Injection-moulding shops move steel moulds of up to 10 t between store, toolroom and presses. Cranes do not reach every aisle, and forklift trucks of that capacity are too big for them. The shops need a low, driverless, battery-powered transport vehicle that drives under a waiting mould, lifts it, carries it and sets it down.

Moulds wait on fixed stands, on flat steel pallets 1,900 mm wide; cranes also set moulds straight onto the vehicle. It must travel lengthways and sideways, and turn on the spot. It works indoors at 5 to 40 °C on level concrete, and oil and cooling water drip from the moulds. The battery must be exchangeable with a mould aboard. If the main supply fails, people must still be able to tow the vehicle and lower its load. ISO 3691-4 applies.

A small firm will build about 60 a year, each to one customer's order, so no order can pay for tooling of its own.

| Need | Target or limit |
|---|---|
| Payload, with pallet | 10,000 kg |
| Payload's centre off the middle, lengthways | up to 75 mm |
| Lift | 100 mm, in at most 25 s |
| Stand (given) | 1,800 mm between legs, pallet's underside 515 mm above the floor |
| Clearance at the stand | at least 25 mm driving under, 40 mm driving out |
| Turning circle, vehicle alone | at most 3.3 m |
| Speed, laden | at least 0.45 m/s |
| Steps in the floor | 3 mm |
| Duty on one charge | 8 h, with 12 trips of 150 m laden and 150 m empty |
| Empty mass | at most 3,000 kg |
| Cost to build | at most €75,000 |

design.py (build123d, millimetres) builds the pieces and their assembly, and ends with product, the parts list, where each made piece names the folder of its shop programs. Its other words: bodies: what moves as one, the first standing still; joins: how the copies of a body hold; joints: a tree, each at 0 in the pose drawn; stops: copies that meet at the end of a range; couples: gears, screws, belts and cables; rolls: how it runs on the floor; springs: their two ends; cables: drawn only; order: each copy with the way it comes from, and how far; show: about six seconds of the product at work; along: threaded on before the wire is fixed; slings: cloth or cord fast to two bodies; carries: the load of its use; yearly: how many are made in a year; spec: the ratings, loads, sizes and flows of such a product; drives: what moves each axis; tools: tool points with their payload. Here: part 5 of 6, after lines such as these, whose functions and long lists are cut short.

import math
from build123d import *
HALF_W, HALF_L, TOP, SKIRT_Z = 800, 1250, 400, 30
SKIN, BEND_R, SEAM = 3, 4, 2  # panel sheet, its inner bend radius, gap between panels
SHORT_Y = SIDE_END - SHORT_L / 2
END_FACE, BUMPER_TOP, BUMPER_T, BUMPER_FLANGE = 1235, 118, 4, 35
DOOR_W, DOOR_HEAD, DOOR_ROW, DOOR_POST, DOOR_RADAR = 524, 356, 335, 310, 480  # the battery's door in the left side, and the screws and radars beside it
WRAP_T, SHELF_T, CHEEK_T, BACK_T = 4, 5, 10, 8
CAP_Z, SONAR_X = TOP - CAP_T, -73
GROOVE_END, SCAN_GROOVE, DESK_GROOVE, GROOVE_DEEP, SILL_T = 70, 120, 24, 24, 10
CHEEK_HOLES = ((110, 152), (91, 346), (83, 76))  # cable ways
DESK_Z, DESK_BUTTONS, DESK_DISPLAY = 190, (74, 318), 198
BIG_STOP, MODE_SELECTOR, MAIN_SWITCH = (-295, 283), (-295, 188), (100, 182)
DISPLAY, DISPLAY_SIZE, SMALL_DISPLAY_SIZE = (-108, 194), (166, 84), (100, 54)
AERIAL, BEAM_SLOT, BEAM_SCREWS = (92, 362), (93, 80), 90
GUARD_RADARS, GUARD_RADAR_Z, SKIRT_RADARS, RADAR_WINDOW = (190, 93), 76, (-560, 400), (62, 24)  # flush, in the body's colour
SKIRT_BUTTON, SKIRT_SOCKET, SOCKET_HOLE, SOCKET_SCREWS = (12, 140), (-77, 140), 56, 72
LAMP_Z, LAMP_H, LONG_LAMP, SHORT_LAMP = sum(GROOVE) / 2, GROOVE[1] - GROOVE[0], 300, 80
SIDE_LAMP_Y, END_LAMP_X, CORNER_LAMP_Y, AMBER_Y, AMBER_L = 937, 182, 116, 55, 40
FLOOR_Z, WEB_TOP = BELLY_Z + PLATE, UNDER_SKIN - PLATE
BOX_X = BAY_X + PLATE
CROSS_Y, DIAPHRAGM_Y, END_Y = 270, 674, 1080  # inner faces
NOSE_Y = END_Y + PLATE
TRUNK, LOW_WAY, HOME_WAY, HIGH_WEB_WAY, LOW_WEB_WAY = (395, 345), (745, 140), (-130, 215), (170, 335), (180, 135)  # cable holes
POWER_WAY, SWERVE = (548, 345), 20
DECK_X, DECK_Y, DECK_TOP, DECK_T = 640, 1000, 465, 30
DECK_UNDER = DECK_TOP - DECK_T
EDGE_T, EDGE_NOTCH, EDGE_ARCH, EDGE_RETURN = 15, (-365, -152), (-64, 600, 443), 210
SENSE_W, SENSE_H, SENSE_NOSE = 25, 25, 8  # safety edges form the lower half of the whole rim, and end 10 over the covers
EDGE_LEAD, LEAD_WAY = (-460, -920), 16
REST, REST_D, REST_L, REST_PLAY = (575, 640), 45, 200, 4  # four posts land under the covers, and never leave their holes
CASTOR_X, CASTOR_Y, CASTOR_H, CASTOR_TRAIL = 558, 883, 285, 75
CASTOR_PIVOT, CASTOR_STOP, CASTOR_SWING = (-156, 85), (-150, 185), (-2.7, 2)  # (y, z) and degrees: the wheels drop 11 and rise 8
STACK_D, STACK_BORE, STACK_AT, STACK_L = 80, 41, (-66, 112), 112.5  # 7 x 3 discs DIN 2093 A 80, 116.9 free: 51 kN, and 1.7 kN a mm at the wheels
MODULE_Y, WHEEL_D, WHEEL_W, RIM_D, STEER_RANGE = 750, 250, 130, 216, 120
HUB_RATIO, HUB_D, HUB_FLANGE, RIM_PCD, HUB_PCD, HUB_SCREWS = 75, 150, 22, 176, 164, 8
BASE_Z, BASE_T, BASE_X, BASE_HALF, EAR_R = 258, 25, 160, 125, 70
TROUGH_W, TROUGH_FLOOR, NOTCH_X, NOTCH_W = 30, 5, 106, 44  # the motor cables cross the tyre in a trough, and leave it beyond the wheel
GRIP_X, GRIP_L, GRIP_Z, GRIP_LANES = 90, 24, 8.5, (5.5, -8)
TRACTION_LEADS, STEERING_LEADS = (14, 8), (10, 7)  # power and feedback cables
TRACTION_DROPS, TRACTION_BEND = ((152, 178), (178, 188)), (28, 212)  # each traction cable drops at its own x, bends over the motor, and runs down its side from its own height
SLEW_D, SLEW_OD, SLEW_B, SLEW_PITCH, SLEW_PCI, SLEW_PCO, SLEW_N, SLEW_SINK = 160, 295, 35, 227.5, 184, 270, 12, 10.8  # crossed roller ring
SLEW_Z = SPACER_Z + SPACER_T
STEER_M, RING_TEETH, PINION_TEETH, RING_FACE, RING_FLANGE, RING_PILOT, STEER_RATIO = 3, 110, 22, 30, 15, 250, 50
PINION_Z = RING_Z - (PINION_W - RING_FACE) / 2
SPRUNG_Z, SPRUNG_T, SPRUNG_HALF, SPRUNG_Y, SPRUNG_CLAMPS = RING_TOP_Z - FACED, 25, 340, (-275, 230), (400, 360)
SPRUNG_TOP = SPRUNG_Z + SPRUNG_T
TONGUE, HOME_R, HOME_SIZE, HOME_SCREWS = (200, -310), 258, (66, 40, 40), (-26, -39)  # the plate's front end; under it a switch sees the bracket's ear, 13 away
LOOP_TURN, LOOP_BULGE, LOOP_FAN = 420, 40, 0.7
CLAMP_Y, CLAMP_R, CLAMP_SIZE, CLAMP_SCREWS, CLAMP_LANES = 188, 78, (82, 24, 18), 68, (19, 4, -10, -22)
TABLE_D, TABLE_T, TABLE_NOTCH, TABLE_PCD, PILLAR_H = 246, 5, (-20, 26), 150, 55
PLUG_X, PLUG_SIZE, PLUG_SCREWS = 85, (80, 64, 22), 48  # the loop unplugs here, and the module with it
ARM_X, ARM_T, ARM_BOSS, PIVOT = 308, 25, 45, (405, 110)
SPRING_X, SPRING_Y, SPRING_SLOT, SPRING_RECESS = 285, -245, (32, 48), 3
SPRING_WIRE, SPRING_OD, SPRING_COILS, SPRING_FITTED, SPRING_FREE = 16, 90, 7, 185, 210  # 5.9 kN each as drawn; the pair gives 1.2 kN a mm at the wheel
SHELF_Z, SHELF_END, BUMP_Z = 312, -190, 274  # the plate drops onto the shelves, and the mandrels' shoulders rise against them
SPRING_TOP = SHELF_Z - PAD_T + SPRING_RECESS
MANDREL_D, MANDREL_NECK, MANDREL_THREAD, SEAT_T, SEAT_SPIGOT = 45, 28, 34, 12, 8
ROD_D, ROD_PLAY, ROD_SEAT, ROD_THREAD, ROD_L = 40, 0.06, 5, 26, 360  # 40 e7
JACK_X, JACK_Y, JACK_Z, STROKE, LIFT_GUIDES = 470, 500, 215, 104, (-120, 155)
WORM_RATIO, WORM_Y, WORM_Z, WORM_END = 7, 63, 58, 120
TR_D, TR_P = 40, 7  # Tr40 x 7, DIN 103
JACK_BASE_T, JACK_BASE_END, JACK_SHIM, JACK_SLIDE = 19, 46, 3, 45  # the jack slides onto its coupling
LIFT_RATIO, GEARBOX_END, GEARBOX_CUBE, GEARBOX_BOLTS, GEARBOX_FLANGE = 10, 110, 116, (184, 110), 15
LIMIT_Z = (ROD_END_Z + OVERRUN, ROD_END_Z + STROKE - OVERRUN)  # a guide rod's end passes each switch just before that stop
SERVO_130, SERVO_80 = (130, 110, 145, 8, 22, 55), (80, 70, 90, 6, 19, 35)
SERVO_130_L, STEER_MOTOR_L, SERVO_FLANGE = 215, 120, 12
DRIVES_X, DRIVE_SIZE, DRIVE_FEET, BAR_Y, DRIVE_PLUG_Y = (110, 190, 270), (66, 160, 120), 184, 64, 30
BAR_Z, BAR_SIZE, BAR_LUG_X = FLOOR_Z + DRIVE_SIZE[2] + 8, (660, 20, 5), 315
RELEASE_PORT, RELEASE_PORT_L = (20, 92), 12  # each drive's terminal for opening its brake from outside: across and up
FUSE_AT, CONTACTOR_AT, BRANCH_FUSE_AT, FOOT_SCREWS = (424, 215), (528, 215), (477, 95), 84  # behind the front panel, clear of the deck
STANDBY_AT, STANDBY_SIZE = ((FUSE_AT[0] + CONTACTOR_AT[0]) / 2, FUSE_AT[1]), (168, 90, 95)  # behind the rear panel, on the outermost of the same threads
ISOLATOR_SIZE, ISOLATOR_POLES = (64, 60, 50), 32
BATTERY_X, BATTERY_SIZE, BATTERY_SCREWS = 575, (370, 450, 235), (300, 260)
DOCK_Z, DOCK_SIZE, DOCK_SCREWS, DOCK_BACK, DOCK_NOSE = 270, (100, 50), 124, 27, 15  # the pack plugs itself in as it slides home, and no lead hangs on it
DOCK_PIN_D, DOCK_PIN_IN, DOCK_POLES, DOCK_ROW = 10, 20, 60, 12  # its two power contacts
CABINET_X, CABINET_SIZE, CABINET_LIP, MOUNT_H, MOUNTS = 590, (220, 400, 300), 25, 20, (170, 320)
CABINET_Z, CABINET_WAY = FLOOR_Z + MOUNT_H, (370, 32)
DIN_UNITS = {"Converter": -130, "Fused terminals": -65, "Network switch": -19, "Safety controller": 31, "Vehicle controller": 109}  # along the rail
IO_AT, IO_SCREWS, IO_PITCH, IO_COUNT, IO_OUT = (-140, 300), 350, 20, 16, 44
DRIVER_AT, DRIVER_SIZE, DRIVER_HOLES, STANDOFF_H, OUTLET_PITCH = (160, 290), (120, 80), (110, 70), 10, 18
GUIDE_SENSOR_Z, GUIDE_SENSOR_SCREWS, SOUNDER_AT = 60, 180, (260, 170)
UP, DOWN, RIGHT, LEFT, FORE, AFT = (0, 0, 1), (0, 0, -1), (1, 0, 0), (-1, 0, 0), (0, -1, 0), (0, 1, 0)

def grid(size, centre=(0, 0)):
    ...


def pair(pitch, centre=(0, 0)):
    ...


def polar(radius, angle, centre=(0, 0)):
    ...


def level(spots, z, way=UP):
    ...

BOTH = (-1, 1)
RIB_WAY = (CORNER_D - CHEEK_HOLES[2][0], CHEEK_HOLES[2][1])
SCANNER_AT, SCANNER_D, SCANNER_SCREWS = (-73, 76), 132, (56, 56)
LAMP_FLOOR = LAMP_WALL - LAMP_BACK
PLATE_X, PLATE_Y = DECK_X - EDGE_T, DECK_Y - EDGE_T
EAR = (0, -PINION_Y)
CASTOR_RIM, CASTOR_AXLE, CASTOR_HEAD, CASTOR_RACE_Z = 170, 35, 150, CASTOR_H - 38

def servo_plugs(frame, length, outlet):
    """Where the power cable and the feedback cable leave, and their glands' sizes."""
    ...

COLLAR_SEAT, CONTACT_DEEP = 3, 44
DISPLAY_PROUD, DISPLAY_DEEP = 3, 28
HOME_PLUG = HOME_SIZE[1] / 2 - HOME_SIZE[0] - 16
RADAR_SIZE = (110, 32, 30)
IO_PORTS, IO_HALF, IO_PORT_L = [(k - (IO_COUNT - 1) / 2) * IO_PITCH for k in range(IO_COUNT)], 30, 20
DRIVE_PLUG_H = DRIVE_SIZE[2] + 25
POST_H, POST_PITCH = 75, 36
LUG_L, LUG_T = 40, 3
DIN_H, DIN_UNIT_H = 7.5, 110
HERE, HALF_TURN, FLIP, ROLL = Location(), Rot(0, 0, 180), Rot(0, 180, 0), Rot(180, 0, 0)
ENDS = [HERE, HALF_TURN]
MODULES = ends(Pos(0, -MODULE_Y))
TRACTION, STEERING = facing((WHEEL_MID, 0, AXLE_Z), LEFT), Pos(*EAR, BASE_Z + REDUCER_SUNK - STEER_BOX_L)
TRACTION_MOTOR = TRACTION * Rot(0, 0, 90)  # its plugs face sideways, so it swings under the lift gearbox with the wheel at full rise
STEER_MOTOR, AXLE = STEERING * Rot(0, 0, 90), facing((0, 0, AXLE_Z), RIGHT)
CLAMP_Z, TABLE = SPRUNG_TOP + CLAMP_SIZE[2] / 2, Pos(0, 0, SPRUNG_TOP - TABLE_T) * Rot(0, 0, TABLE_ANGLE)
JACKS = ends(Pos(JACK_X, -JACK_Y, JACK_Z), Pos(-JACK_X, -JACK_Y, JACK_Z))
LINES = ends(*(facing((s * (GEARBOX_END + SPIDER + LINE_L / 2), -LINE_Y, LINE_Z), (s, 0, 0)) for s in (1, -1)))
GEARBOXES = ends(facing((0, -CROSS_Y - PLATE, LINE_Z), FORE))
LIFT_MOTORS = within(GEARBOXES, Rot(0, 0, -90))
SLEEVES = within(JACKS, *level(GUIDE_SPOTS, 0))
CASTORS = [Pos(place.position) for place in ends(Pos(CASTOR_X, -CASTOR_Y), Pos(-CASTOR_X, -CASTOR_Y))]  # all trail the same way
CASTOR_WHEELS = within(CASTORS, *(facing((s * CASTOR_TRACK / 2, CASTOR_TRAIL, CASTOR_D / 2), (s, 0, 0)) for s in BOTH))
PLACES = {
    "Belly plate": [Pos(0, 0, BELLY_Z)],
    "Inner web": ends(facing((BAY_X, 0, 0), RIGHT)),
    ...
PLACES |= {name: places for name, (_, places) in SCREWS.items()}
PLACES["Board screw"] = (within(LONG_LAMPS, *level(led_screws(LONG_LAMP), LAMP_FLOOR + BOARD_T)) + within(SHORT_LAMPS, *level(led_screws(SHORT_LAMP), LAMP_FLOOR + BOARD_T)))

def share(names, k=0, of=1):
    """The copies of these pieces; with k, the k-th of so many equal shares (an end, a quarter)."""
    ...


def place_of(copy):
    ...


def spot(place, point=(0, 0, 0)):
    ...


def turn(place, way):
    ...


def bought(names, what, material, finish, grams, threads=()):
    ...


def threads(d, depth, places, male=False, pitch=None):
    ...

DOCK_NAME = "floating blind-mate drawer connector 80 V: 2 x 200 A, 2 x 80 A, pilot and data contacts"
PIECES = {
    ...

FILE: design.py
    **bought("Cable lug", "crimped ring terminal M6, to suit its cable", "copper", "tin", 20),
    **bought("Battery", "LiFePO4 battery pack 51.2 V 200 Ah, with management, protection, thermistors, fused charge port with relay, isolator and docking socket", "steel", "#2b5ea8 paint", 88000,
             threads(8, 14, level(grid(BATTERY_SCREWS), 0, DOWN))),
    **bought("Battery dock", DOCK_NAME, "PBT-GF30", "black plastic", 430),
    **bought("Dock contact", DOCK_NAME, "copper", "tin", 60),
    **bought("Standby battery", "LiFePO4 standby battery pack 25.6 V 6 Ah, with 24 V charger, management, protection, thermistor and 6 A fuse", "ABS", "#2b5ea8 plastic", 1700),
    **bought("DIN rail", "top-hat rail EN 60715, 35 x 7.5 x 380", "steel", "zinc steel", 130),
    **bought("Vehicle controller", "vehicle controller 24 V 25 W, clips on a 35 mm rail", "aluminium", "#50555a paint", 1400),
    **bought("Safety controller", "safety controller 24 V 6 W, clips on a 35 mm rail", "PC", "#d8b418 plastic", 450),
    **bought("Network switch", "Ethernet switch 24 V 4 W, clips on a 35 mm rail", "aluminium", "#3a6ea8 paint", 350),
    **bought("Fused terminals", "fused terminal block 24 V, 8 ways, clips on a 35 mm rail", "PA6", "grey plastic", 250),
    **bought("Converter", "DC converter 48 V to 24 V 480 W, clips on a 35 mm rail", "aluminium", "aluminium", 1400),
    "Mould": {"bought": "injection mould, the customer's load", "material": "steel", "finish": "#8c8d88 paint", "prop": True},
}

END_NAMES, QUARTERS = ("front", "rear"), ("front right", "front left", "rear left", "rear right")
SAFETY_EDGES = "End safety edge, Arch safety edge, Corner safety edge, Side safety edge"
MODULE_BODIES = {
    "suspension": "Module plate, Swing arm, Left swing arm, Arm tie, Pivot race, Circlip, Ring gear, Slewing outer ring, Outer ring screw, Steering stop, Stop screw, Home switch, "
                  "Home switch screw, Cable clamp, Clamp screw, Module plug, Plug screw, Spring mandrel, Mandrel screw, Spring seat, Spring bolt",
    "steering": "Bracket base, Bracket leg, Bracket gusset, Bearing spacer, Slewing inner ring, Inner ring screw, Hub housing, Hub screw, Traction motor, Traction motor screw, "
                "Steering reducer, Reducer screw, Steering motor, Steering motor screw, Traction cable grip, Steering cable grip, Table pillar, Cable table, Table screw, Table clamp, "
                "Table clamp screw",
    "wheel": "Hub output, Wheel rim, Tyre band, Drive tyre, Rim screw",
    "traction rotor": "Traction rotor, Hub input",
    "pinion": "Steering output, Steering pinion, Pinion retainer, Retainer screw",
    "steering rotor": "Steering rotor, Steering input",
    "lift line": "Gearbox output, Jaw coupling, Lift shaft, Parallel key, Worm",
    "lift rotor": "Lift rotor, Gearbox input",
}
BODIES = {
    "frame": share("Belly plate"),
    "deck": share("Deck plate, Rest post, Post screw, Deck edge, Short deck edge, Deck corner, Deck side bar, Edge screw, Side bar screw, Deck screw, Deck washer, Deck sleeve, "
                  f"Deck cushion, Head plate, Head screw, Lift rod, Lift screw, {SAFETY_EDGES}, Mould"),
    **{f"{end} {body}": share(names, k, 2) for k, end in enumerate(END_NAMES) for body, names in MODULE_BODIES.items()},
    **{f"{quarter} {body}": share(names, k, 4) for k, quarter in enumerate(QUARTERS)
       for body, names in (("jack", "Worm wheel"), ("castor", "Castor fork, Castor spring"), ("castor arm", "Castor arm"))},
    **{f"{QUARTERS[k // 2]} roller {k % 2 + 1}": share("Castor wheel, Castor tyre", k, 8) for k in range(8)},
}


def hinge(name, on, place, axis, **more):
    return {"name": name, "type": "hinge", "on": on, "moves": name, "at": spot(place), "axis": list(axis), **more}


def swing_to(reach, z, stop_z):
    """The arm's angle at which a point of it, that far from the pivot, comes to a stop's height."""
    rise = z - PIVOT[1]
    return round(math.degrees(math.asin((stop_z - PIVOT[1]) / math.hypot(reach, rise)) - math.atan2(rise, reach)), 2)


SWING = [swing_to(PIVOT[0] - SPRUNG_Y[0], SPRUNG_Z, SHELF_Z), swing_to(PIVOT[0] - SPRING_Y + MANDREL_D / 3, BUMP_Z, SPRING_TOP)]  # the wheel drops 14 and rises 10
JOINTS = [{"name": "lift", "type": "slide", "on": "frame", "moves": "deck", "at": [0, 0, DECK_TOP], "axis": UP, "range": [0, STROKE]}]
STOPS = [{"joint": "lift", "at": 0, "between": ["Rest post-1", "Rest bolt-1"]}, {"joint": "lift", "at": STROKE, "between": ["Lift screw-1", "Jack housing-1"]}]
COUPLES, DRIVES = [], []
for k, (end, module) in enumerate(zip(END_NAMES, MODULES)):
    n = k + 1
    JOINTS += [
        hinge(f"{end} suspension", "frame", module * Pos(0, *PIVOT), turn(module, LEFT), range=SWING),
        hinge(f"{end} steering", f"{end} suspension", module * Pos(0, 0, SLEW_Z + SLEW_B / 2), UP, range=[-STEER_RANGE, STEER_RANGE]),
        hinge(f"{end} wheel", f"{end} steering", module * AXLE, RIGHT),
        hinge(f"{end} traction rotor", f"{end} steering", module * TRACTION, RIGHT),
        hinge(f"{end} pinion", f"{end} steering", module * Pos(*EAR, PINION_Z), UP),
        hinge(f"{end} steering rotor", f"{end} steering", module * STEERING, UP),
        hinge(f"{end} lift line", "frame", PLACES["Gearbox output"][k], turn(module, RIGHT)),
        hinge(f"{end} lift rotor", "frame", GEARBOXES[k], turn(module, FORE)),
    ]
    STOPS += [{"joint": f"{end} suspension", "at": angle, "between": [copy, f"Spring shelf-{2 * n}"]} for angle, copy in zip(SWING, (f"Module plate-{n}", f"Spring mandrel-{2 * n}"))]
    COUPLES += [
        {"follows": f"{end} traction rotor", "drive": f"{end} wheel", "ratio": -HUB_RATIO, "between": [f"Hub input-{n}", f"Hub output-{n}"], "unit": True},
        {"follows": f"{end} pinion", "drive": f"{end} steering", "ratio": RING_TEETH / PINION_TEETH, "between": [f"Steering pinion-{n}", f"Ring gear-{n}"], "planet": True},
        {"follows": f"{end} steering rotor", "drive": f"{end} pinion", "ratio": STEER_RATIO, "between": [f"Steering input-{n}", f"Steering output-{n}"], "unit": True},
        *({"follows": f"{QUARTERS[q]} jack", "drive": "lift", "ratio": -360 / TR_P, "between": [f"Worm wheel-{q + 1}", f"Lift screw-{q + 1}"], "unit": True} for q in (2 * k, 2 * k + 1)),
        # the line's other worm drives the second jack in the same way, and the controller keeps both lines in step
        {"follows": f"{end} lift line", "drive": f"{QUARTERS[2 * k]} jack", "ratio": WORM_RATIO, "between": [f"Worm-{2 * k + 1}", f"Worm wheel-{2 * k + 1}"], "unit": True},
        {"follows": f"{end} lift rotor", "drive": f"{end} lift line", "ratio": LIFT_RATIO, "between": [f"Gearbox input-{n}", f"Gearbox output-{n}"], "unit": True},
    ]
    DRIVES += [  # 6.4 N m x 75 x 0.88; 120 N m, to which the drive holds the pinion, x 5 x 0.97; 6.4 N m x 70 x 0.96 x 0.217 (a jack starting on poor grease) on a 7 mm lead, for each half of the deck
        {"joint": f"{end} wheel", "by": [f"Traction motor-{n}", f"Traction rotor-{n}"], "rated": 420, "peak": 1050, "speed": 240, "brake": True},
        {"joint": f"{end} steering", "by": [f"Steering motor-{n}", f"Steering rotor-{n}"], "rated": 580, "peak": 930, "speed": 45, "brake": False},
        {"joint": "lift", "by": [f"Lift motor-{n}", f"Lift rotor-{n}"], "rated": 83000, "peak": 130000, "speed": 5, "brake": True},
    ]
for k, quarter in enumerate(QUARTERS):
    JOINTS += [hinge(f"{quarter} jack", "frame", JACKS[k] * Pos(0, 0, WORM_Z), UP), hinge(f"{quarter} castor", "frame", CASTORS[k] * Pos(0, 0, CASTOR_RACE_Z), UP),
               hinge(f"{quarter} castor arm", f"{quarter} castor", CASTORS[k] * Pos(0, *CASTOR_PIVOT), RIGHT, range=list(CASTOR_SWING)),
               *(hinge(f"{quarter} roller {n + 1}", f"{quarter} castor arm", CASTOR_WHEELS[2 * k + n], RIGHT) for n in range(2))]
    STOPS += [{"joint": f"{quarter} castor arm", "at": angle, "between": [f"Castor arm-{k + 1}", f"Castor fork-{k + 1}"]} for angle in CASTOR_SWING]

SPRINGS = [{"copy": copy, "from": [top, spot(place_of(copy), (0, 0, length))], "to": [foot, spot(place_of(copy))]} for copy, top, foot, length in (
    *((copy, "frame", f"{end} suspension", SPRING_FITTED) for k, end in enumerate(END_NAMES) for copy in share("Suspension spring", k, 2)),
    *((copy, f"{quarter} castor", f"{quarter} castor arm", STACK_L) for copy, quarter in zip(share("Castor spring"), QUARTERS)))]


def joins(kind, firsts, seconds):
    """Pairs the copies in turn; where one list is shorter, each of its copies serves an equal run of the other."""
    count = max(len(firsts), len(seconds))
    return [[firsts[k * len(firsts) // count], seconds[k * len(seconds) // count], kind] for k in range(count)]


def beams(name):
    return [f"{name}-{n}" for n in (1, 2, 2, 1)]


SCAN_CHEEKS, DESK_CHEEKS = share("Corner cheek")[::2], share("Corner cheek")[1::2]
BOTH_ARMS = [copy for k in range(2) for copy in share("Swing arm, Left swing arm", k, 2)]
CLINCHED = {panel: share("Clinch nut")[start:end] for panel, start, end in (("End panel-1", 0, 4), ("End panel-2", 4, 8), ("Charging skirt-1", 8, 12), ("Cabinet-1", 12, 18))}
JOINS = [  # all welds are MAG fillets; those under the covers are dressed flush
    *(join for name in ("Inner web", "Outer web", "Cross member", "Inner diaphragm") for join in joins("weld", share(name), share("Belly plate"))),
    *(join for name in ("Inner diaphragm", "Outer diaphragm", "Jack seat", "Castor pad") for web in ("Inner web", "Outer web") for join in joins("weld", share(name), beams(web))),
    *(join for name in ("Inner diaphragm", "Outer diaphragm") for join in joins("weld", share("Jack seat"), share(name))),
    *joins("weld", share("Spring shelf"), beams("Inner web")),
    *joins("weld", share("Spring shelf"), share("End plate")),
    *joins("weld", share("Castor pad"), share("Outer diaphragm")),
    *joins("weld", share("Castor pad"), share("End plate")),
    *joins("weld", beams("Inner web"), share("Cross member")),
    *(join for name in ("Inner web", "Outer web", "Top plate") for join in joins("weld", beams(name), share("End plate"))),
    *(join for name in ("Inner web", "Outer web") for join in joins("weld", share("Top plate"), share(name))),
    *(join for name in ("Inner diaphragm", "Outer diaphragm", "Eye socket") for join in joins("weld", share(name), beams("Top plate"))),
    *joins("weld", share("Nose rib"), share("End plate")),
    *(join for name in ("Scanner", "Desk") for other in ("liner", "head") for join in joins("weld", share(f"{name} sill"), share(f"{name} {other}"))),
    *(join for name in ("Scanner back", "Scanner floor", "Scanner shelf", "Scanner liner", "Scanner guard", "Scanner head", "Scanner cap") for join in joins("weld", share(name), SCAN_CHEEKS)),
    *(join for name in ("Scanner floor", "Scanner shelf", "Scanner guard", "Scanner head", "Scanner cap") for join in joins("weld", share(name), share("Scanner back"))),
    *(join for name in ("Desk back", "Desk shelf", "Desk guard", "Desk head", "Desk cap") for join in joins("weld", share(name), DESK_CHEEKS)),
    *(join for name in ("Desk shelf", "Desk liner", "Desk guard", "Desk head", "Desk cap") for join in joins("weld", share(name), share("Desk back"))),
    *(join for name in ("Bracket leg", "Bracket gusset") for join in joins("weld", share(name), share("Bracket base"))),
    *joins("weld", share("Bracket gusset"), share("Bracket leg")),
    *(join for name in ("Module plate", "Arm tie") for join in joins("weld", BOTH_ARMS, share(name))),
    *joins("press", share("Guide bush"), share("Guide sleeve")),
    *joins("press", share("Pivot race"), BOTH_ARMS),
    *joins("snap", share("Circlip"), BOTH_ARMS),
    *joins("press", share("Tyre band"), share("Wheel rim")),
    *joins("glue", share(SAFETY_EDGES), share("Deck plate")),
    *(join for edge, bar in (("End", "Short deck edge"), ("Corner", "Deck corner"), ("Side", "Deck side bar")) for join in joins("glue", share(f"{edge} safety edge"), share(bar))),
    *joins("snap", share("Bar cover"), share("Bus bar")),
    *(join for name in ("Side lens", "Amber lens") for join in joins("glue", share(name), [f"Long lamp housing-{n}" for n in (1, 2, 4, 5)])),  # sealed with silicone
    *joins("snap", share(", ".join(DIN_UNITS)), share("DIN rail")),
    *(join for panel, nuts in CLINCHED.items() for join in joins("press", nuts, [panel])),
    ["Mould-1", "Deck plate-1", "rests"],
]

# Electrics. Supply rails, all extra-low voltage and free of the frame:
#   48 V, 160 A   battery (51.2 V, 200 Ah, with its own protection) > dock > isolator, which the lockable main switch turns > main fuse > main contactor with precharge > plus bar
#                 > six servo drives > minus bar > dock > battery; 35 mm2, d 12. With the main switch off, nothing beyond it is live
#   48 V, 12 A    behind the main fuse > 20 A fuse > converter > minus bar; 4 mm2, d 6
#   48 V, 50 A    charging socket > dock > the battery's fused charge port, whose relay closes only once a plug bridges the pilot; 2 x 10 mm2 and the pilot pair, d 14
#   24 V, 20 A    converter > fused terminals > the three controllers (d 5), the IO module at each end (8 A, 2 x 1.5 mm2, d 7), the drives' logic and brakes (6 A, in the drive bus)
#   24 V, 4 A     standby battery (25.6 V, 6 Ah, with its own fuse; the rear IO module's supply keeps it charged) > release switch > the release inputs of the four braked drives
#                 > their brakes, and back in the same cable; 2 x 1 mm2, d 5. It needs neither the main battery nor fuses, converter or the drives' logic
# Each load or input, what serves it, and its cable:
#   traction motors, 2 kW, 52 A (130 A for 3 s)    middle drives; 3 x 10 mm2, d 14. Safety encoder and brake (the drive's two-channel safe brake output, 24 V 1 A): d 8
#   steering motors, 1 kW, 21 A (34 A)             outer drives; 3 x 4 mm2, d 10. Safety encoder: d 7
#   lift motors, 2 kW, 52 A (81 A)                 inner drives; 3 x 10 mm2, d 14. Safety encoder and brake (safe brake output): d 8
#   drives                                         drive bus, d 9, from the terminals: 24 V, the vehicle controller's CAN pair, and the safety controller's bus,
#                                                  which reads each axis's speed and angle, and commands stop, torque off and brake
#   battery management                             the end of the CAN chain; d 6
#   contactor coil, 24 V 0.5 A                     safety controller; d 5
#   socket's pilot contact, four side radars       safety controller; d 5
#   four lift limit switches, start button         vehicle controller; d 5
#   stop buttons (two channels), scanner, the chain of bumper and corner radars, the chain of safety edges (links d 4), the release switch's second contact, the isolator's auxiliary contact
#                                                  safe inputs of the IO module at that end; d 5. Its data line (d 7) runs to the network switch and the safety controller
#   selectors, displays, radio, sonar, sounder, guidance sensor, steering home switch    the other ports of that IO module; d 5. Each 22 mm operator is wired at its contact block
#   light strips and amber marker, 24 V 0.4 A      six outputs of the lamp driver board at that end (d 4), which hangs on one port of the IO module
# A scanner's or radar's warning field slows it. Its protective field brakes it on the motors and holds it, watched by the encoders. A stop button brakes it in the same way,
# then takes the torque off all six drives, cuts the brakes' supply and drops the contactor; so does any overspeed. A plug in the socket blocks travel.
# Each scanner sees 190 deg out of its recess. Ten radars of 160 deg fill the rest: two at each end and three along each side leave only slivers under 90 deep against the panels,
# which nobody reaches without crossing a field; after that it waits for the start button. The fields follow the measured speed and steering angle.
# A hand under the deck's rim meets a safety edge before any steel; it stops the lift within 0.5 and sends it up again. The edges end 10 over the covers, of which a parked
# 10 t take 2, or 8 on two bearers near the ends. Behind them the plate stays 35 over the covers and the head plates 10; the lower stop lies under the covers.
# The encoders keep the two lift lines within 0.2 of each other, and the deck's cushions take up the rest. Once the lines part by 2, the safety controller brakes both.
# The release switch stays where it is turned, and holds the four brakes open for over an hour; a live safety controller then keeps the torque off. The carrier can be towed
# by its eyes, on a rigid bar, and the jacks, which lock themselves, be wound by a spanner on the worms.
CABLE_BEND = 3.3  # diameters, where a cable is laid fast


def cable(d, *runs, place=HERE, finish="black rubber"):
    """Each run is a body and the corners of the cable's way on it. Between two runs the cable hangs free."""
    through = []
    for body, *corners in runs:
        points = [(place * Pos(corner)).position for corner in corners]
        ways = [(b - a).normalized() for a, b in zip(points, points[1:])]
        marks = [(points[0], ways[0])]
        for corner, before, after in zip(points[1:], ways, ways[1:]):
            cut = CABLE_BEND * d * math.tan(math.radians(before.get_angle(after)) / 2)
            marks += [(corner - before * cut, before), (corner + after * cut, after)]
        through += [[body, [round(v, 1) for v in point], [round(v, 3) for v in way]] for point, way in [*marks, (points[-1], ways[-1])]]
    return {"d": d, "finish": finish, "through": through}


def fixed(d, *corners, **more):
    return cable(d, ("frame", *corners), **more)


PLUG_Z, LUG_Z, LUG_Y = FLOOR_Z + DRIVE_PLUG_H, BAR_Z + BAR_SIZE[2] + 7, BAR_Y + LUG_L
ORANGE, GREEN, GREY = "#e06a10 plastic", "#3f9a48 plastic", "grey plastic"
WELL_WAYS = [  # from the table's clamp into the trough: how far each cable runs straight on, two corners, and its x where it enters the trough
    (55, (-70, -62, 342), (12, -20, 327), 44), (46, (-67, -40, 338), (-10, -29, 296), 21), (53, (-52, -50, 351), (20, 0, 335), 2), (47, (-47, -35, 345), (7, 16, 322), 0)]


def on_loop(lane, d, along):
    """A point of a cable's spiral, from the plate's clamp (0) to the table's (1), with the wheel straight ahead."""
    radius = CLAMP_Y + lane + (CLAMP_R - CLAMP_Y) * math.sin(math.pi * along / 2) ** 2 + (LOOP_BULGE + LOOP_FAN * lane) * math.sin(math.pi * along) ** 2
    return (*polar(radius, 90 + LOOP_TURN * along), SPRUNG_TOP + d / 2 + 0.5)


def motor_cables(k):
    """Power and feedback for the three motors of one end. Those of the module end in its plug. From there chain cables go on through the clamp, round the spiral to the table,
    down through the slewing bearing into the bracket's well, and across the tyre in its trough, where a rubber grip holds them."""
    arm, bracket, cables = f"{END_NAMES[k]} suspension", f"{END_NAMES[k]} steering", []
    lift_x, traction_x, steer_x = DRIVES_X
    slot_z, plug_in, plug_out = BASE_Z + TROUGH_FLOOR + GRIP_Z, PLUG_X + PLUG_SIZE[0] / 2, PLUG_X - PLUG_SIZE[0] / 2
    for n, (drive_y, finish) in enumerate(((0, ORANGE), (-DRIVE_PLUG_Y, GREEN))):
        x, y, z = spot(LIFT_MOTORS[0], servo_plugs(SERVO_130, SERVO_130_L, -1)[n][0])
        cables.append(fixed(TRACTION_LEADS[n], (lift_x, drive_y, PLUG_Z), (lift_x, drive_y, z), (x, y + 30, z), (x, y, z), place=ENDS[k], finish=finish))
        aside = GRIP_LANES[n]
        x, y, z = spot(TRACTION_MOTOR, servo_plugs(SERVO_130, SERVO_130_L, 1)[n][0])
        drop_x, beside = TRACTION_DROPS[n]
        to_traction = [(drop_x, aside, slot_z), (drop_x, *TRACTION_BEND), (drop_x, y, beside), (drop_x, y, z), (x, y, z)]
        x, y, z = spot(STEER_MOTOR, servo_plugs(SERVO_80, STEER_MOTOR_L, 1)[n][0])
        drop_x, under = -145 + 12 * n, 160 - 18 * n
        to_steering = [(drop_x, -aside, slot_z), (drop_x, -aside, under), (x, y, under), (x, y, z)]
        for drive_x, way, d, last in ((traction_x, n, TRACTION_LEADS[n], to_traction), (steer_x, 2 + n, STEERING_LEADS[n], to_steering)):
            lane, (ahead, *corners, trough_x) = CLAMP_LANES[way], WELL_WAYS[way]
            y = CLAMP_Y + lane
            way_out = [(drive_x - aside, v - CROSS_Y, TRUNK[1] + rise) for v, rise in ((40, 0), (-30, 0), (-100, 16))]
            cables.append(cable(d, ("frame", (drive_x, drive_y, PLUG_Z), (drive_x, drive_y, TRUNK[1] + 2 * aside), *way_out),
                                (arm, (plug_in + 5, y - MODULE_Y, CLAMP_Z), (plug_in, y - MODULE_Y, CLAMP_Z)), place=ENDS[k], finish=finish))
            loop = [(arm if step < 6 else bracket, on_loop(lane, d, step / 12 - 0.003), on_loop(lane, d, step / 12 + 0.003)) for step in range(1, 12)]
            on_table = [spot(TABLE, (CLAMP_R + lane, v, TABLE_T + CLAMP_SIZE[2] / 2)) for v in (0, ahead)]
            cables.append(cable(d, (arm, (plug_out, y, CLAMP_Z), (0, y, CLAMP_Z)), *loop, (bracket, *on_table, *corners, (trough_x, last[0][1], slot_z), *last), place=MODULES[k], finish=finish))
    return cables


def nose_cables(k):
    """From the IO module's ports, left to right: each drops to a height of its own and runs across."""
    wall, block_back = -NOSE_Y - IO_OUT, SKIN + CONTACT_DEEP - END_FACE
    port_z, display_back, (hole_y, hole_z) = IO_AT[1] - IO_HALF - IO_PORT_L, DISPLAY_DEEP - END_FACE, CHEEK_HOLES[0]
    outer, inner = (u - HALF_W for u in DESK_BUTTONS)
    board_y, switch_z, edge_z = -NOSE_Y - STANDOFF_H - 6, SPRUNG_Z - HOME_SIZE[2] / 2, DECK_UNDER - SENSE_H / 2

    def to_desk(x, lane, back):
        return lane, (x, wall, lane), (x, wall - 28, DESK_Z), (x, back, DESK_Z)

    lead_x, sonar_x, sonar_y = 9 - TRUNK[0], HALF_W + SONAR_X, -HALF_L + CHEEK_HOLES[1][0] - 11
    ways = [
        (215, (lead_x + 8, wall, 215), (lead_x + 8, wall, TRUNK[1] + 3), (lead_x, wall + 25, TRUNK[1] + 3), (lead_x, 25 - END_Y, TRUNK[1] + 3), (lead_x + 12, 50 - END_Y, 366), (*EDGE_LEAD, 366),
         (*EDGE_LEAD, edge_z), (EDGE_LEAD[0], EDGE_LEAD[1] + 25, edge_z)),
        (225, (BIG_STOP[0], block_back - 12, 225), (BIG_STOP[0], block_back - 12, BIG_STOP[1] - 19)),
        (MODE_SELECTOR[1], (MODE_SELECTOR[0], wall, MODE_SELECTOR[1]), (MODE_SELECTOR[0], block_back, MODE_SELECTOR[1])),
        to_desk(inner, hole_z + 9, block_back), to_desk(DESK_DISPLAY - HALF_W, hole_z, display_back), to_desk(outer, hole_z - 9, block_back),
        (DISPLAY[1], (DISPLAY[0] - 50, display_back + 20, DISPLAY[1]), (DISPLAY[0] - 50, display_back, DISPLAY[1])),
        (120, (-150, board_y, GUIDE_SENSOR_Z), (10 - GUIDE_SENSOR_SCREWS / 2, board_y, GUIDE_SENSOR_Z)),
        (HOME_WAY[1], (HOME_WAY[0], 22 - END_Y, HOME_WAY[1]), (HOME_WAY[0] - 20, 22 - END_Y, HOME_WAY[1])),
        (BEAM_SLOT[1], (BEAM_SLOT[0], wall, BEAM_SLOT[1]), (BEAM_SLOT[0], BUMPER_T + RADAR_SIZE[2] - HALF_L, BEAM_SLOT[1])),
        (110, (SOUNDER_AT[0], board_y + 4, 110), (SOUNDER_AT[0], board_y + 4, SOUNDER_AT[1] - 32)),
        (hole_z, (290, wall, hole_z), (290, wall, 55), (330, wall, 55), (330, wall, hole_z), (500, wall, hole_z),  # slack, to draw the scanner out
         (560, hole_y - HALF_L, hole_z), (HALF_W + SCANNER_AT[0] - SCANNER_D / 2 - 2, hole_y - HALF_L, hole_z)),
        (MAIN_SWITCH[1], (MAIN_SWITCH[0], wall, MAIN_SWITCH[1]), (MAIN_SWITCH[0], (ISOLATOR_SIZE[2], CONTACT_DEEP)[k] - END_FACE, MAIN_SWITCH[1])),
        (205, (-20, wall - 38, 205), (-20, wall - 38, AERIAL[1]), (AERIAL[0], wall - 38, AERIAL[1]), (AERIAL[0], 14 - END_FACE, AERIAL[1])),
        (215, (DRIVER_AT[0], board_y, 215), (DRIVER_AT[0], board_y, DRIVER_AT[1] - DRIVER_SIZE[1] / 2 + 2)),
        (228, (45, wall, 228), (45, wall, 325), (110, sonar_y, 325), (570, sonar_y, 325), (615, sonar_y, LAMP_Z), (sonar_x, sonar_y, LAMP_Z), (sonar_x, GROOVE_DEEP + 14 - HALF_L, LAMP_Z)),
    ]
    cables = []
    for port, (lane, *corners) in zip(IO_PORTS, ways):
        x = IO_AT[0] + port
        runs = [("frame", (x, wall, port_z), (x, wall, lane), *corners)]
        if x == HOME_WAY[0]:
            runs.append((f"{END_NAMES[k]} suspension", (x, -MODULE_Y - HOME_R, switch_z), (HOME_PLUG, -MODULE_Y - HOME_R, switch_z)))
        if port == IO_PORTS[0]:  # a flat loop under the deck takes the stroke
            runs.append(("deck", (EDGE_NOTCH[1], EDGE_LEAD[1] + 25, edge_z), (EDGE_NOTCH[1], SENSE_W - DECK_Y, edge_z)))
        cables.append(cable(5, *runs, place=ENDS[k], finish=GREY))

    # Links from radar to radar, and from safety edge to safety edge
    long, _, deep = RADAR_SIZE
    front, side, back, way_y, z = GUARD_RADARS[0] - HALF_W, GUARD_RADARS[1] - HALF_L, WRAP_T + deep, -NOSE_Y - RIB_WAY[0], GUARD_RADAR_Z
    end_y, link_x, link_y = WRAP_T + deep / 2 - HALF_L, PLATE_X - SENSE_W - 20, SENSE_W + 20 - PLATE_Y
    cables += [fixed(5, *corners, place=ENDS[k], finish=GREY) for corners in (
        ((BEAM_SLOT[0] - long / 2, end_y, z), (0, end_y, z), (-60, way_y, z), (front, way_y, z), (front, back - HALF_L, z)),
        ((front - long / 2, end_y, z), (front - 90, end_y, z), (front - 120, side, z), (back - HALF_W, side, z)))]
    (near, far, _), turn_y = EDGE_ARCH, EDGE_RETURN - PLATE_Y
    cables += [cable(4, ("deck", *((x, y, edge_z) for x, y in corners)), place=ENDS[k], finish=GREY) for corners in (
        ((near - 20, SENSE_W - DECK_Y), (near - 20, link_y), (near + 20, link_y), (near + 20, SENSE_W - PLATE_Y)),
        ((far - 20, SENSE_W - PLATE_Y), (far - 20, link_y), (DECK_X - SENSE_W, link_y)),
        ((DECK_X - SENSE_W, turn_y - 20), (link_x, turn_y - 20), (link_x, turn_y + 20), (PLATE_X - SENSE_W, turn_y + 20)))]

    # Lamps: three outputs on each side of the driver board
    lane_y, lamp_x, ways = wall - 23, HALF_W + LAMP_FLOOR, []
    for s, last in ((1, [(745, lane_y, LAMP_Z + 5), (745, AMBER_Y - HALF_L, LAMP_Z), (HALF_W - GROOVE_DEEP - 14, AMBER_Y - HALF_L, LAMP_Z)]),
                    (-1, [(END_LAMP_X - HALF_W, lane_y, LAMP_Z + 5), (END_LAMP_X - HALF_W, -HALF_L - LAMP_FLOOR, LAMP_Z)])):
        side_x, rise_x = s * (TRUNK[0] + 10), (460, -290)[s < 0]
        ways += [(s, 1, (rise_x, lane_y, LAMP_Z + 5), *last),
                 (s, 0, (rise_x, lane_y, LAMP_Z - 5), (s * 680, lane_y, LAMP_Z - 5), (s * 740, CORNER_LAMP_Y - HALF_L, LAMP_Z), (s * lamp_x, CORNER_LAMP_Y - HALF_L, LAMP_Z)),
                 (s, -1, (side_x, lane_y, DRIVER_AT[1] - OUTLET_PITCH), (side_x, wall + 8, TRUNK[1] + 2), (side_x, -SIDE_LAMP_Y, TRUNK[1] + 2),
                  (s * POWER_WAY[0], -SIDE_LAMP_Y, 366), (s * (lamp_x - 40), -SIDE_LAMP_Y, LAMP_Z), (s * lamp_x, -SIDE_LAMP_Y, LAMP_Z))]
    for s, row, *corners in ways:
        x, z = DRIVER_AT[0] + s * (DRIVER_SIZE[0] / 2 - 2), DRIVER_AT[1] + row * OUTLET_PITCH
        cables.append(fixed(4, (x, board_y, z), (x + s * 22, board_y, z), (x + s * 50, lane_y, z), (x + s * 110, lane_y, z), *corners, place=ENDS[k], finish=GREY))
    return cables


def past_post(x, z):
    """The corners by which a cable that runs aft along the power way passes between rest post and lift rod."""
    return (x, -CASTOR_Y, z), (x - SWERVE, -DIAPHRAGM_Y - REST_D, z), (x - SWERVE, REST_D - REST[1], z), (x, -JACK_Y, z)


def power_cables():
    """All the battery's leads end at the back of its dock. The plus lead runs along the left beam to the front panel, and back along the right one."""
    (fuse_in, z), (fuse_out, _) = pair(POST_PITCH, FUSE_AT)
    (contactor_in, _), (contactor_out, _) = pair(POST_PITCH, CONTACTOR_AT)
    (branch_in, branch_z), (branch_out, _) = pair(POST_PITCH, BRANCH_FUSE_AT)
    (pole_in, pole_z), (pole_out, _) = pair(ISOLATOR_POLES, (MAIN_SWITCH[0], MAIN_SWITCH[1] + ISOLATOR_SIZE[1] / 2 + 10))
    (high_y, high_z), (low_y, low_z) = HIGH_WEB_WAY, LOW_WEB_WAY
    dock_x, rise_x, pole, upper, lower = DOCK_BACK - BOX_X, DOCK_BACK - BOX_X + 47, DOCK_POLES / 2, DOCK_Z + DOCK_ROW, DOCK_Z - DOCK_ROW
    converter, socket_y, post_y, pole_y = DIN_UNITS["Converter"], SHORT_Y + SKIRT_SOCKET[0], 7 - NOSE_Y - POST_H, ISOLATOR_SIZE[2] / 2 + 3 - END_FACE
    red, (way_x, way_z), trunk_x, trunk_z, (back_x, back_z) = "#b02018 plastic", LOW_WAY, -TRUNK[0] - 1, TRUNK[1] - 8, POWER_WAY
    return [
        fixed(12, (dock_x, -pole, upper), (rise_x, -pole, upper), (rise_x, -high_y, trunk_z), (trunk_x, -high_y, trunk_z), (trunk_x, -NOSE_Y - 20, trunk_z), (trunk_x, pole_y + 19, 322),
              (pole_in, pole_y + 19, 322), (pole_in, pole_y, pole_z + 30), (pole_in, pole_y, pole_z), finish=red),
        fixed(12, (pole_out, pole_y, pole_z), (pole_out, pole_y, pole_z + 43), (250, pole_y + 17, pole_z + 43), (330, post_y, z), (fuse_in - 10, post_y, z), finish=red),
        fixed(12, (fuse_out + 10, post_y, z), (contactor_in - 10, post_y, z), finish=red),
        fixed(12, (contactor_out, post_y, z + 10), (contactor_out, post_y, back_z - 7), *past_post(contactor_out, back_z - 7), (contactor_out, -222, back_z - 7),
              (450, -222, high_z - 5), (410, -high_y, high_z - 5), (BAR_LUG_X, -high_y, high_z - 5), (BAR_LUG_X, -high_y, LUG_Z), (BAR_LUG_X, -LUG_Y, LUG_Z), finish=red),
        fixed(12, (dock_x, pole, upper), (rise_x + 12, pole, upper), (-BAR_LUG_X, LUG_Y + 45, upper), (-BAR_LUG_X, LUG_Y + 45, LUG_Z), (-BAR_LUG_X, LUG_Y, LUG_Z)),
        fixed(6, (fuse_out, post_y, z - 10), (fuse_out, post_y, z - 45), (branch_in, post_y, branch_z + 45), (branch_in, post_y, branch_z + 10), finish=red),
        fixed(6, (branch_out + 10, post_y, branch_z), (590, post_y, branch_z), (590, -NOSE_Y - 28, branch_z + 35), (590, -NOSE_Y - 28, 280), (back_x + 9, -NOSE_Y - 28, back_z + 5),
              *past_post(back_x + 9, back_z + 5), (back_x + 9, converter, back_z + 5), (back_x + 9, converter, UNIT_HIGH), finish=red),
        fixed(6, (BAR_LUG_X, LUG_Y, LUG_Z), (BAR_LUG_X, LUG_Y + 30, LUG_Z), (BAR_LUG_X, LUG_Y + 30, low_z - 4), (BAR_LUG_X, 5 - low_y, low_z - 4), (390, 5 - low_y, low_z - 4),
              (440, converter - 10, low_z), (ENTRY_X, converter - 10, low_z), (ENTRY_X, converter - 10, UNIT_LOW)),
        fixed(14, (HALF_W - 25, socket_y - SOCKET_HOLE / 2, way_z), (HALF_W - 25, socket_y - 45, way_z), (way_x, DIAPHRAGM_Y + 35, way_z - 5), (way_x, 237, way_z - 5), (465, 237, low_z),
              (395, low_y, low_z), (rise_x, low_y, low_z), (rise_x, low_y, lower), (rise_x, pole / 2, lower), (dock_x, pole / 2, lower), finish=ORANGE),
        fixed(6, (dock_x, -pole, lower), (-DRIVES_X[2] - 4, -pole, lower), (-DRIVES_X[2] - 4, -DRIVE_PLUG_Y, PLUG_Z), finish=GREY),
    ]


def release_cables():
    """Behind the rear panel, drawn as if it were the front one: the standby battery's two leads, and the pair that goes on along the left beam to the braked drives."""
    case_x, case_z, (key_x, key_z), key_y = STANDBY_AT[0] - STANDBY_SIZE[0] / 2, STANDBY_AT[1], MAIN_SWITCH, CONTACT_DEEP - END_FACE
    near, mid, far, (low_y, low_z) = -NOSE_Y - 30, -NOSE_Y - 55, -NOSE_Y - 78, LOW_WEB_WAY
    trunk_x, trunk_z, port_y, port_z = TRUNK[0] - 7, TRUNK[1] - 7, -DRIVE_SIZE[1] / 2 - RELEASE_PORT_L, FLOOR_Z + RELEASE_PORT[1]
    ports = sorted((s * x + RELEASE_PORT[0] for s in BOTH for x in DRIVES_X[:2]), reverse=True)
    ways = [
        [(IO_AT[0] + IO_PITCH, near, TRUNK[1]), (320, near, TRUNK[1]), (320, near, case_z + 20), (case_x, near, case_z + 20)],
        [(case_x, far, case_z - 20), (key_x + 9, far, case_z - 20), (key_x + 9, key_y, case_z - 20)],
        [(key_x - 9, key_y, case_z - 20), (key_x - 9, far, case_z - 20), (key_x - 9, mid, case_z + 25), (340, mid, case_z + 25), (340, mid, trunk_z), (trunk_x, mid, trunk_z),
         (trunk_x, -CROSS_Y + 30, trunk_z), (376, -CROSS_Y + 35, 300), (376, -CROSS_Y + 35, low_z + 45), (376, 8 - low_y, low_z + 45), (376, 8 - low_y, low_z - 6), (325, 8 - low_y, low_z - 6),
         (300, port_y - 40, port_z), (ports[0] + 4, port_y - 40, port_z), (ports[0] + 4, port_y, port_z)],
        *([(x0 - 4, port_y, port_z), (x0 - 4, port_y - 20, port_z), (x1 + 4, port_y - 20, port_z), (x1 + 4, port_y, port_z)] for x0, x1 in zip(ports, ports[1:])),
    ]
    return [fixed(5, *corners, place=HALF_TURN, finish=GREY) for corners in ways]


UNIT_LOW, UNIT_HIGH = (CABINET_Z + (CABINET_SIZE[2] + s * DIN_UNIT_H) / 2 for s in BOTH)
ENTRY_X = CABINET_X - CABINET_SIZE[0] / 2 + 30


def control_cables():
    converter, terminals, switch, safety, controller = DIN_UNITS.values()
    (high_y, high_z), (low_y, low_z), (way_x, way_z), cables = HIGH_WEB_WAY, LOW_WEB_WAY, LOW_WAY, []
    jumpers = ((7, converter, terminals - 10), (5, terminals, switch), (5, terminals, safety), (5, terminals, controller), (6, switch, safety), (6, switch, controller))
    for n, (d, start, end) in enumerate(jumpers):  # under the units on the rail
        x = ENTRY_X + 12 + 10 * n
        cables.append(fixed(d, (x, start, UNIT_LOW), (x, start, UNIT_LOW - 32), (x, end, UNIT_LOW - 32), (x, end, UNIT_LOW), finish=GREY))
    for s in BOTH:  # supply and data along the right-hand beam to each end
        for n, (unit, finish) in enumerate(((terminals, GREY), (switch, GREEN))):
            inward = 9 * (n if s < 0 else 1 - n)
            y, x, z, across = unit + 10 * s, TRUNK[0] + 4 - inward, TRUNK[1] + 5 + 4 * s, s * (NOSE_Y + 49 - inward)
            cables.append(fixed(7, (ENTRY_X + 20, y, UNIT_HIGH), (ENTRY_X + 20, y, high_z + 7), (470, y, high_z + 7), (440, y, z), (x, y, z), (x, across, z),
                                (IO_PITCH - s * IO_AT[0], across, z), finish=finish))
        for n, z in enumerate(LIMIT_Z):
            x, y, floor = ENTRY_X + 92 - 10 * n, controller + s * (25 + 10 * n), CABINET_Z + 23 + 10 * n
            cables.append(fixed(5, (JACK_X, s * (CROSS_Y - 20), z), (JACK_X, s * 224, z), (x, s * 224, floor), (x, y, floor), (x, y, UNIT_LOW), finish=GREY))
    plugs = sorted((s * x, s * DRIVE_PLUG_Y) for s in BOTH for x in DRIVES_X)
    for (x0, y0), (x1, y1) in zip(plugs, plugs[1:]):  # the drive bus
        cables.append(fixed(9, (x0 + 5, y0, PLUG_Z), (x0 + 5, y0, PLUG_Z + 32), (x1 - 5, y1, PLUG_Z + 32), (x1 - 5, y1, PLUG_Z), finish=GREY))
    (x, y), coil_x, socket_y = plugs[-1], POWER_WAY[0] - 9, SHORT_Y + SKIRT_SOCKET[0]
    return cables + [
        fixed(9, (ENTRY_X + 45, terminals, UNIT_HIGH), (ENTRY_X + 45, terminals, high_z - 6), (425, terminals, high_z - 6), (425, high_y, high_z - 6), (x + 5, high_y, high_z - 6),
              (x + 5, y, high_z - 6), (x + 5, y, PLUG_Z), finish=GREY),
        fixed(5, (CONTACTOR_AT[0], -NOSE_Y - 24, CONTACTOR_AT[1] + 28), (CONTACTOR_AT[0], -NOSE_Y - 24, POWER_WAY[1] + 7), (coil_x, -NOSE_Y - 5, POWER_WAY[1] + 7),
              *past_post(coil_x, POWER_WAY[1] + 7), (coil_x, safety, POWER_WAY[1] + 7), (coil_x, safety, UNIT_HIGH), finish=GREY),
        fixed(5, (way_x + 11, SHORT_Y + SKIRT_BUTTON[0] - 19, way_z + 10), (way_x + 11, DIAPHRAGM_Y + 100, way_z + 10), (way_x - 9, DIAPHRAGM_Y + 35, way_z + 6), (way_x - 9, 215, way_z + 6),
              (CABINET_X, 215, UNIT_LOW + 30), (CABINET_X, controller + 50, UNIT_LOW + 30), finish=GREY),
        fixed(5, (HALF_W - 25, socket_y - 22, way_z + 16), (HALF_W - 25, socket_y - 60, way_z + 16), (way_x, DIAPHRAGM_Y + 35, way_z + 11), (way_x, 232, way_z + 11), (660, 232, 290),
              (660, safety, 290), (CABINET_X, safety, 290), (CABINET_X, safety, UNIT_HIGH), finish=GREY),  # the socket's pilot
    ]


def radar_cables():
    """From the safety controller: over its top to the right side, and across the middle bay to the left side. Each enters its radar from beyond, so that the skirt can be lifted away."""
    safety, (low_y, low_z), (way_x, way_z), cables = DIN_UNITS["Safety controller"], LOW_WEB_WAY, LOW_WAY, []
    for s, radar_y in zip(BOTH, SKIRT_RADARS):
        y, x = safety + 16 * s, HALF_W - SKIN - RADAR_SIZE[2] / 2

        def to_radar(hand, along):
            far = (abs(radar_y) if hand > 0 else DOOR_RADAR) + RADAR_SIZE[0] / 2
            return [(hand * u, along * v, z) for u, v, z in ((way_x + 9, 245, way_z + 6), (way_x + 9, 305, way_z + 6), (x - 10, 340, 100), (x - 10, far + 22, 100), (x, far + 22, way_z), (x, far, way_z))]

        cables.append(fixed(5, (CABINET_X, y, UNIT_HIGH), (CABINET_X, y, 305), (680, y, 305), (680, s * 245, 305), *to_radar(1, s), finish=GREY))
        y = safety - 16 * s
        cables.append(fixed(5, (ENTRY_X, y, UNIT_LOW), (ENTRY_X, y, low_z + 8), (440, y, low_z + 8), (420, -s * (low_y + 4), low_z + 11), (330, -s * (low_y + 4), low_z + 11),
                            (280, -s * 205, low_z + 11), (-290, -s * 205, low_z + 11), (-330, -s * low_y, low_z), (-382, -s * low_y, low_z), (-382, -s * 245, way_z + 6), *to_radar(-1, -s), finish=GREY))
    return cables


CABLES = [*motor_cables(0), *motor_cables(1), *nose_cables(0), *nose_cables(1), *power_cables(), *release_cables(), *control_cables(), *radar_cables()]


def put(copies, way, travel, **more):
    return [{"put": copies, "from": list(way), "travel": travel, **more}]


def fit(copies, travel=60, way=UP):
    """Each copy comes along an axis of its own: a step for each direction."""
    steps = {}
    for copy in copies:
        steps.setdefault(tuple(turn(place_of(copy), way)), []).append(copy)
    return [step for along, together in steps.items() for step in put(together, along, travel)]


def led_in(copy, travel, *further):
    """Its last move is along its own axis; before that it comes through an opening."""
    return [{"put": [copy], "path": [[travel * v for v in turn(place_of(copy), UP)], *map(list, further)]}]


def group(name, steps, way=None, travel=None, path=None):
    return [{"group": name, "steps": steps}, {"put": [f"@{name}"], **({"path": path} if path else {"from": list(way), "travel": travel})}]


def first(copies):
    return [{"put": copies}]


def frame_steps():
    steps = first(share("Belly plate"))
    for name in ("Inner web", "Cross member", "Inner diaphragm", "Outer diaphragm", "Jack seat", "Castor pad", "Spring shelf"):
        steps += put(share(name), UP, 400)
    steps += fit(share("End plate")) + fit(share("Outer web")) + fit(share("Nose rib"), 200, RIGHT)
    for k, sockets in enumerate((share("Eye socket")[::3], share("Eye socket")[1:3])):
        steps += group(f"top plate {k + 1}", first(share("Top plate", k, 2)) + put(sockets, DOWN, 20), UP, 70)
    return steps + fit(share("Grommet"), 25)


def sleeve_steps(n):
    bushes = share("Guide bush", n, len(SLEEVES))
    return group(f"sleeve {n + 1}", first([f"Guide sleeve-{n + 1}"]) + fit(bushes, 50, DOWN), turn(SLEEVES[n], UP), 200) + fit(share("Sleeve screw", n, len(SLEEVES)))


def module_steps(k):
    def my(names):
        return share(names, k, 2)

    end, out = END_NAMES[k], turn(MODULES[k], RIGHT)
    back = [-v for v in out]
    bracket = (first(my("Bracket base")) + put(my("Bracket leg"), DOWN, 40) + put(my("Bracket gusset"), out, 80)
               + put(my("Hub housing, Hub output, Hub input"), back, 250) + fit(my("Hub screw"))
               + put(my("Traction motor, Traction rotor"), out, 100) + fit(my("Traction motor screw"))
               + group(f"{end} wheel", first(my("Wheel rim")) + put(my("Tyre band, Drive tyre"), back, 140), back, 220) + fit(my("Rim screw"), 90)
               + put(my("Steering reducer, Steering output, Steering input"), DOWN, 80) + fit(my("Reducer screw"))
               + put(my("Steering motor, Steering rotor"), DOWN, 60) + fit(my("Steering motor screw"))
               + fit(my("Steering pinion")) + fit(my("Pinion retainer")) + fit(my("Retainer screw")) + fit(my("Traction cable grip, Steering cable grip")) + fit(my("Bearing spacer")))
    clamps = [step for copy in my("Cable clamp, Table clamp") for step in put([copy], UP, 20)]
    arm = (first(my("Module plate")) + put(my("Swing arm, Left swing arm"), DOWN, 40) + put(my("Arm tie"), DOWN, 140) + fit(my("Pivot race, Pivot ball"), 30) + fit(my("Circlip"), 20)
           + put(my("Ring gear"), DOWN, 30) + put(my("Slewing outer ring, Slewing inner ring"), DOWN, 50) + fit(my("Outer ring screw"), 70)
           + put(my("Steering stop"), DOWN, 30) + fit(my("Stop screw")) + put(my("Home switch"), DOWN, 50) + fit(my("Home switch screw"))
           + group(f"{end} bracket", bracket, DOWN, 200) + fit(my("Inner ring screw"), 70) + fit(my("Table pillar"), 80) + fit(my("Cable table"), 20) + fit(my("Table screw"))
           + clamps + fit(my("Module plug"), 30) + fit(my("Clamp screw, Table clamp screw, Plug screw")))
    steps = group(f"{end} module", arm, UP, 420)
    for names, travel in (("Locating pin, Floating pin", 70), ("Pin screw", 30), ("Pivot washer", 10), ("Pivot screw", 30)):  # from below
        steps += [step for copy in my(names) for step in led_in(copy, travel, (0, 0, -200))]
    return (steps + put(my("Spring mandrel"), DOWN, 320) + fit(my("Mandrel screw")) + put(my("Suspension spring"), DOWN, 280) + put(my("Spring seat"), DOWN, 100)
            + fit(my("Spring bolt"), 100))


def jack_steps(q):
    def my(names):
        return share(names, q, 4)

    out = turn(LINES[q], UP)
    inner, outer = my("Jaw coupling")
    shaft = first(my("Lift shaft")) + fit(my("Parallel key"), 20)
    jack = first(my("Jack base")) + sleeve_steps(2 * q) + sleeve_steps(2 * q + 1) + put(my("Jack housing, Worm, Worm wheel, Lift screw"), UP, 240)
    return (put([inner], out, 40) + group(f"shaft {q + 1}", shaft, path=[[290 * out[0], 0, 0], [0, 0, 200]]) + [{"put": [outer], "path": [[100 * out[0], 0, 0], [0, 0, 200]]}]
            + [{"put": my("Jack shim"), "path": [[0, 0, 20], [JACK_SLIDE * out[0], 0, 0], [0, 0, 220]]}]
            + group(f"jack {q + 1}", jack, path=[[JACK_SLIDE * out[0], 0, 0], [0, 0, 330]]) + fit(my("Jack bolt"), 150)
            + group(f"rest {q + 1}", first(my("Rest bolt")) + put(my("Rest nut"), DOWN, 60), UP, 250)
            + put(my("Bellows"), UP, 100) + put(my("Jack cover"), UP, 40) + fit(my("Jack cover screw"), 20)
            + fit(my("Lift rod"), ROD_L + 10) + fit(my("Head plate")) + fit(my("Head screw")) + fit(my("Deck cushion")) + fit(my("Deck sleeve")))

def lift_steps(k):
    def my(names):
        return share(names, k, 2)

    out = turn(MODULES[k], FORE)
    return (put(my("Lift gearbox, Gearbox output, Gearbox input"), UP, 220) + fit(my("Gearbox screw"), 35)
            + [{"put": my("Lift motor, Lift rotor"), "path": [[0, -80 * out[1], 0], [0, 0, 220]]}]
            + [step for copy in my("Lift motor screw") for step in led_in(copy, 40, (math.copysign(45, place_of(copy).position.X), 0, 0), (0, 0, 250))]
            + jack_steps(2 * k) + jack_steps(2 * k + 1))


def electric_steps():
    cabinet = first(share("Cabinet")) + fit(CLINCHED["Cabinet-1"], 10) + fit(share("Edge guard"), 20) + put(share("Rubber mount"), DOWN, 20) + fit(share("Mount nut"), 20)
    cabinet += fit(share("DIN rail"), 40) + fit(share("DIN screw"), 20)
    cabinet += fit(share(", ".join(DIN_UNITS)), 260)
    cabinet += fit(share("Cabinet cover"), 20) + fit(share("Cabinet screw"), 20)
    battery = (first(share("Battery")) + put(share("Battery tray"), DOWN, 30) + fit(share("Battery screw")) + put(share("Slide rail, Slide bar"), DOWN, 40) + fit(share("Tray screw"), 20)
               + put(share("Battery runner"), DOWN, 40) + fit(share("Slide screw"), 40))
    switches = [step for copy in share("Limit switch") for step in led_in(copy, 120, (0, 0, 350))]
    bars = []
    for bar, lugs in zip(share("Bus bar"), (slice(0, 1), slice(1, 3))):  # the lugs are bolted on at the bench
        bars += group(bar.lower(), first([bar]) + [step for name in ("Cable lug", "Lug screw", "Lug nut") for step in fit(share(name)[lugs], 20)], UP, 260)
    return (switches + put(share("Servo drive"), UP, 380) + fit(share("Foot screw")) + bars + fit(share("Bar screw")) + fit(share("Bar cover"), 240)
            + fit(share("Battery dock, Dock contact"), 480) + fit(share("Dock screw"), 460)
            + group("cabinet", cabinet, UP, 380) + fit(share("Mount screw")) + group("battery", battery, LEFT, 450) + fit(share("Runner screw"), 30)
            + fit(share("Main fuse, Converter fuse, Main contactor, Standby battery"), 160) + fit(share("Fuse screw, Standby screw"), 160))


def corner_steps(k):
    def my(names):
        return share(names, k, 2)

    fore = turn(ENDS[k], FORE)
    right, left = ([s * v + f for v, f in zip(turn(ENDS[k], RIGHT), fore)] for s in (1, -1))
    scanner = (first(my("Scanner back")) + put([SCAN_CHEEKS[k]], fore, 170) + put(my("Scanner liner"), right, 40) + put(my("Scanner floor, Scanner shelf, Scanner sill"), right, 40)
               + put(my("Scanner guard, Scanner head"), right, 40) + put(my("Scanner cap"), UP, 20))
    desk = (first(my("Desk back")) + put([DESK_CHEEKS[k]], fore, 170) + put(my("Desk liner"), fore, 40) + put(my("Desk shelf, Desk sill"), left, 40) + put(my("Desk guard, Desk head"), left, 40)
            + put(my("Desk cap"), UP, 20) + [step for copy in my("Corner sensor") for step in led_in(copy, -10, (0, 0, -80))] + fit(share("Radar screw", k, 4), 20))
    scanner += fit(share("Cheek grommet", 2 * k, 4), 25)
    desk += fit(share("Cheek grommet", 2 * k + 1, 4), 25)
    mounted = first(my("Scanner, Scanner hood")) + put(my("Scanner mount"), DOWN, 20) + fit(my("Scanner screw"), 20) + fit(my("Levelling screw"), 20, DOWN)
    stop = fit(share("Large stop button")[-1:]) if k else fit(share("Stop button collar")) + fit(share("Stop button"))
    panel = (first(my("Desk panel")) + stop + fit(my("Desk selector, Charge display")) + fit(share("Contact block", 2 + k, 5), 20, DOWN) + fit(share("Display screw", 2 + k, 4)))
    return (group(f"scanner corner {k + 1}", scanner, fore, 60) + group(f"desk corner {k + 1}", desk, fore, 60) + fit(my("Corner screw"), 30)
            + group(f"scanner {k + 1}", mounted, turn(ENDS[k], RIGHT), 160)
            + [step for copy, way in zip(my("Scanner mount screw"), (turn(ENDS[k], RIGHT), fore, fore)) for step in led_in(copy, 30, [60 * v for v in way])]
            + fit(my("Amber marker, Sonar"))
            + group(f"desk {k + 1}", panel, fore, 160) + fit(my("Desk screw"), 20))


def nose_steps(k):
    def my(names):
        return share(names, k, 2)

    fore = turn(ENDS[k], FORE)
    switch, contacts = (("Main switch", "Isolator-1"), ("Release switch", share("Contact block")[-2]))[k]
    panel = (first(my("End panel")) + fit(CLINCHED[f"End panel-{k + 1}"], 10) + fit(my("Large stop collar, Mode selector, Touch display, Aerial")) + fit(my("Large stop button"))
             + fit(share("Contact block", k, 5), 20, DOWN) + fit(share("Display screw", k, 4)))
    hatch = first(my("Hatch")) + fit(share(f"{switch}, {switch} knob")) + fit([contacts], 20, DOWN)
    bumper = first(my("Bumper")) + fit(my("Bumper sensor"), 50, DOWN) + fit(my("Sensor screw"))
    return (fit(my("IO module, Guidance sensor, Sounder, Standoff")) + fit(my("Nose unit screw")) + fit(my("Lamp driver board")) + fit(my("Driver board screw"))
            + group(f"end panel {k + 1}", panel, fore, 160) + group(f"bumper {k + 1}", bumper, fore, 60) + fit(my("End screw"))
            + group(f"hatch {k + 1}", hatch, fore, 70) + fit(my("Hatch screw")))


def skin_steps():
    skirt = (first(share("Charging skirt")) + fit(CLINCHED["Charging skirt-1"], 10) + fit(share("Start button, Start button lens")) + fit(share("Charging socket, Charging cap"))
             + fit(share("Contact block")[-1:], 20, DOWN) + fit(share("Socket screw")))
    steps = group("charging skirt", skirt, RIGHT, 70)
    steps += group("long skirt", first(share("Long skirt")) + fit(share("Side sensor", 0, 2), 20, DOWN) + fit(share("Radar screw", 2, 4), 20), RIGHT, 70)
    for k in range(2):
        steps += group(f"door skirt {k + 1}", first(share("Door skirt", k, 2)) + fit(share("Side sensor", 2 + k, 4), 20, DOWN) + fit(share("Radar screw", 6 + k, 8), 20), LEFT, 70)
    steps += fit(share("Short skirt, Long panel, Door panel, Right lamp panel, Left lamp panel, Battery door")) + fit(share("Side screw, Door screw"))
    steps += fit(share("Lamp grommet")) + fit(share("Long lamp housing, Short lamp housing")) + fit(share("Long LED board, Short LED board")) + fit(share("Board screw"))
    steps += fit(share("Side lens, End lens, Corner lens")) + fit(share("Amber lens")) + fit(share("Lamp screw"))
    steps += fit(share("End cover, Middle cover"), 80) + fit(share("Cover screw")) + fit(share("Cover grommet"), 20)
    return steps + put(share("End rail"), UP, 40) + fit(share("Rail screw"))


def deck_steps():
    deck = (first(share("Deck plate")) + put(share("Rest post"), DOWN, 20) + fit(share("Post screw")) + fit(share("Deck corner, Deck side bar")) + fit(share("Deck edge, Short deck edge"))
            + fit(share("Edge screw, Side bar screw")) + put(share(SAFETY_EDGES), DOWN, 30))
    return group("deck", deck, UP, 160) + fit(share("Deck washer")) + fit(share("Deck screw")) + put(share("Mould"), UP, 100)
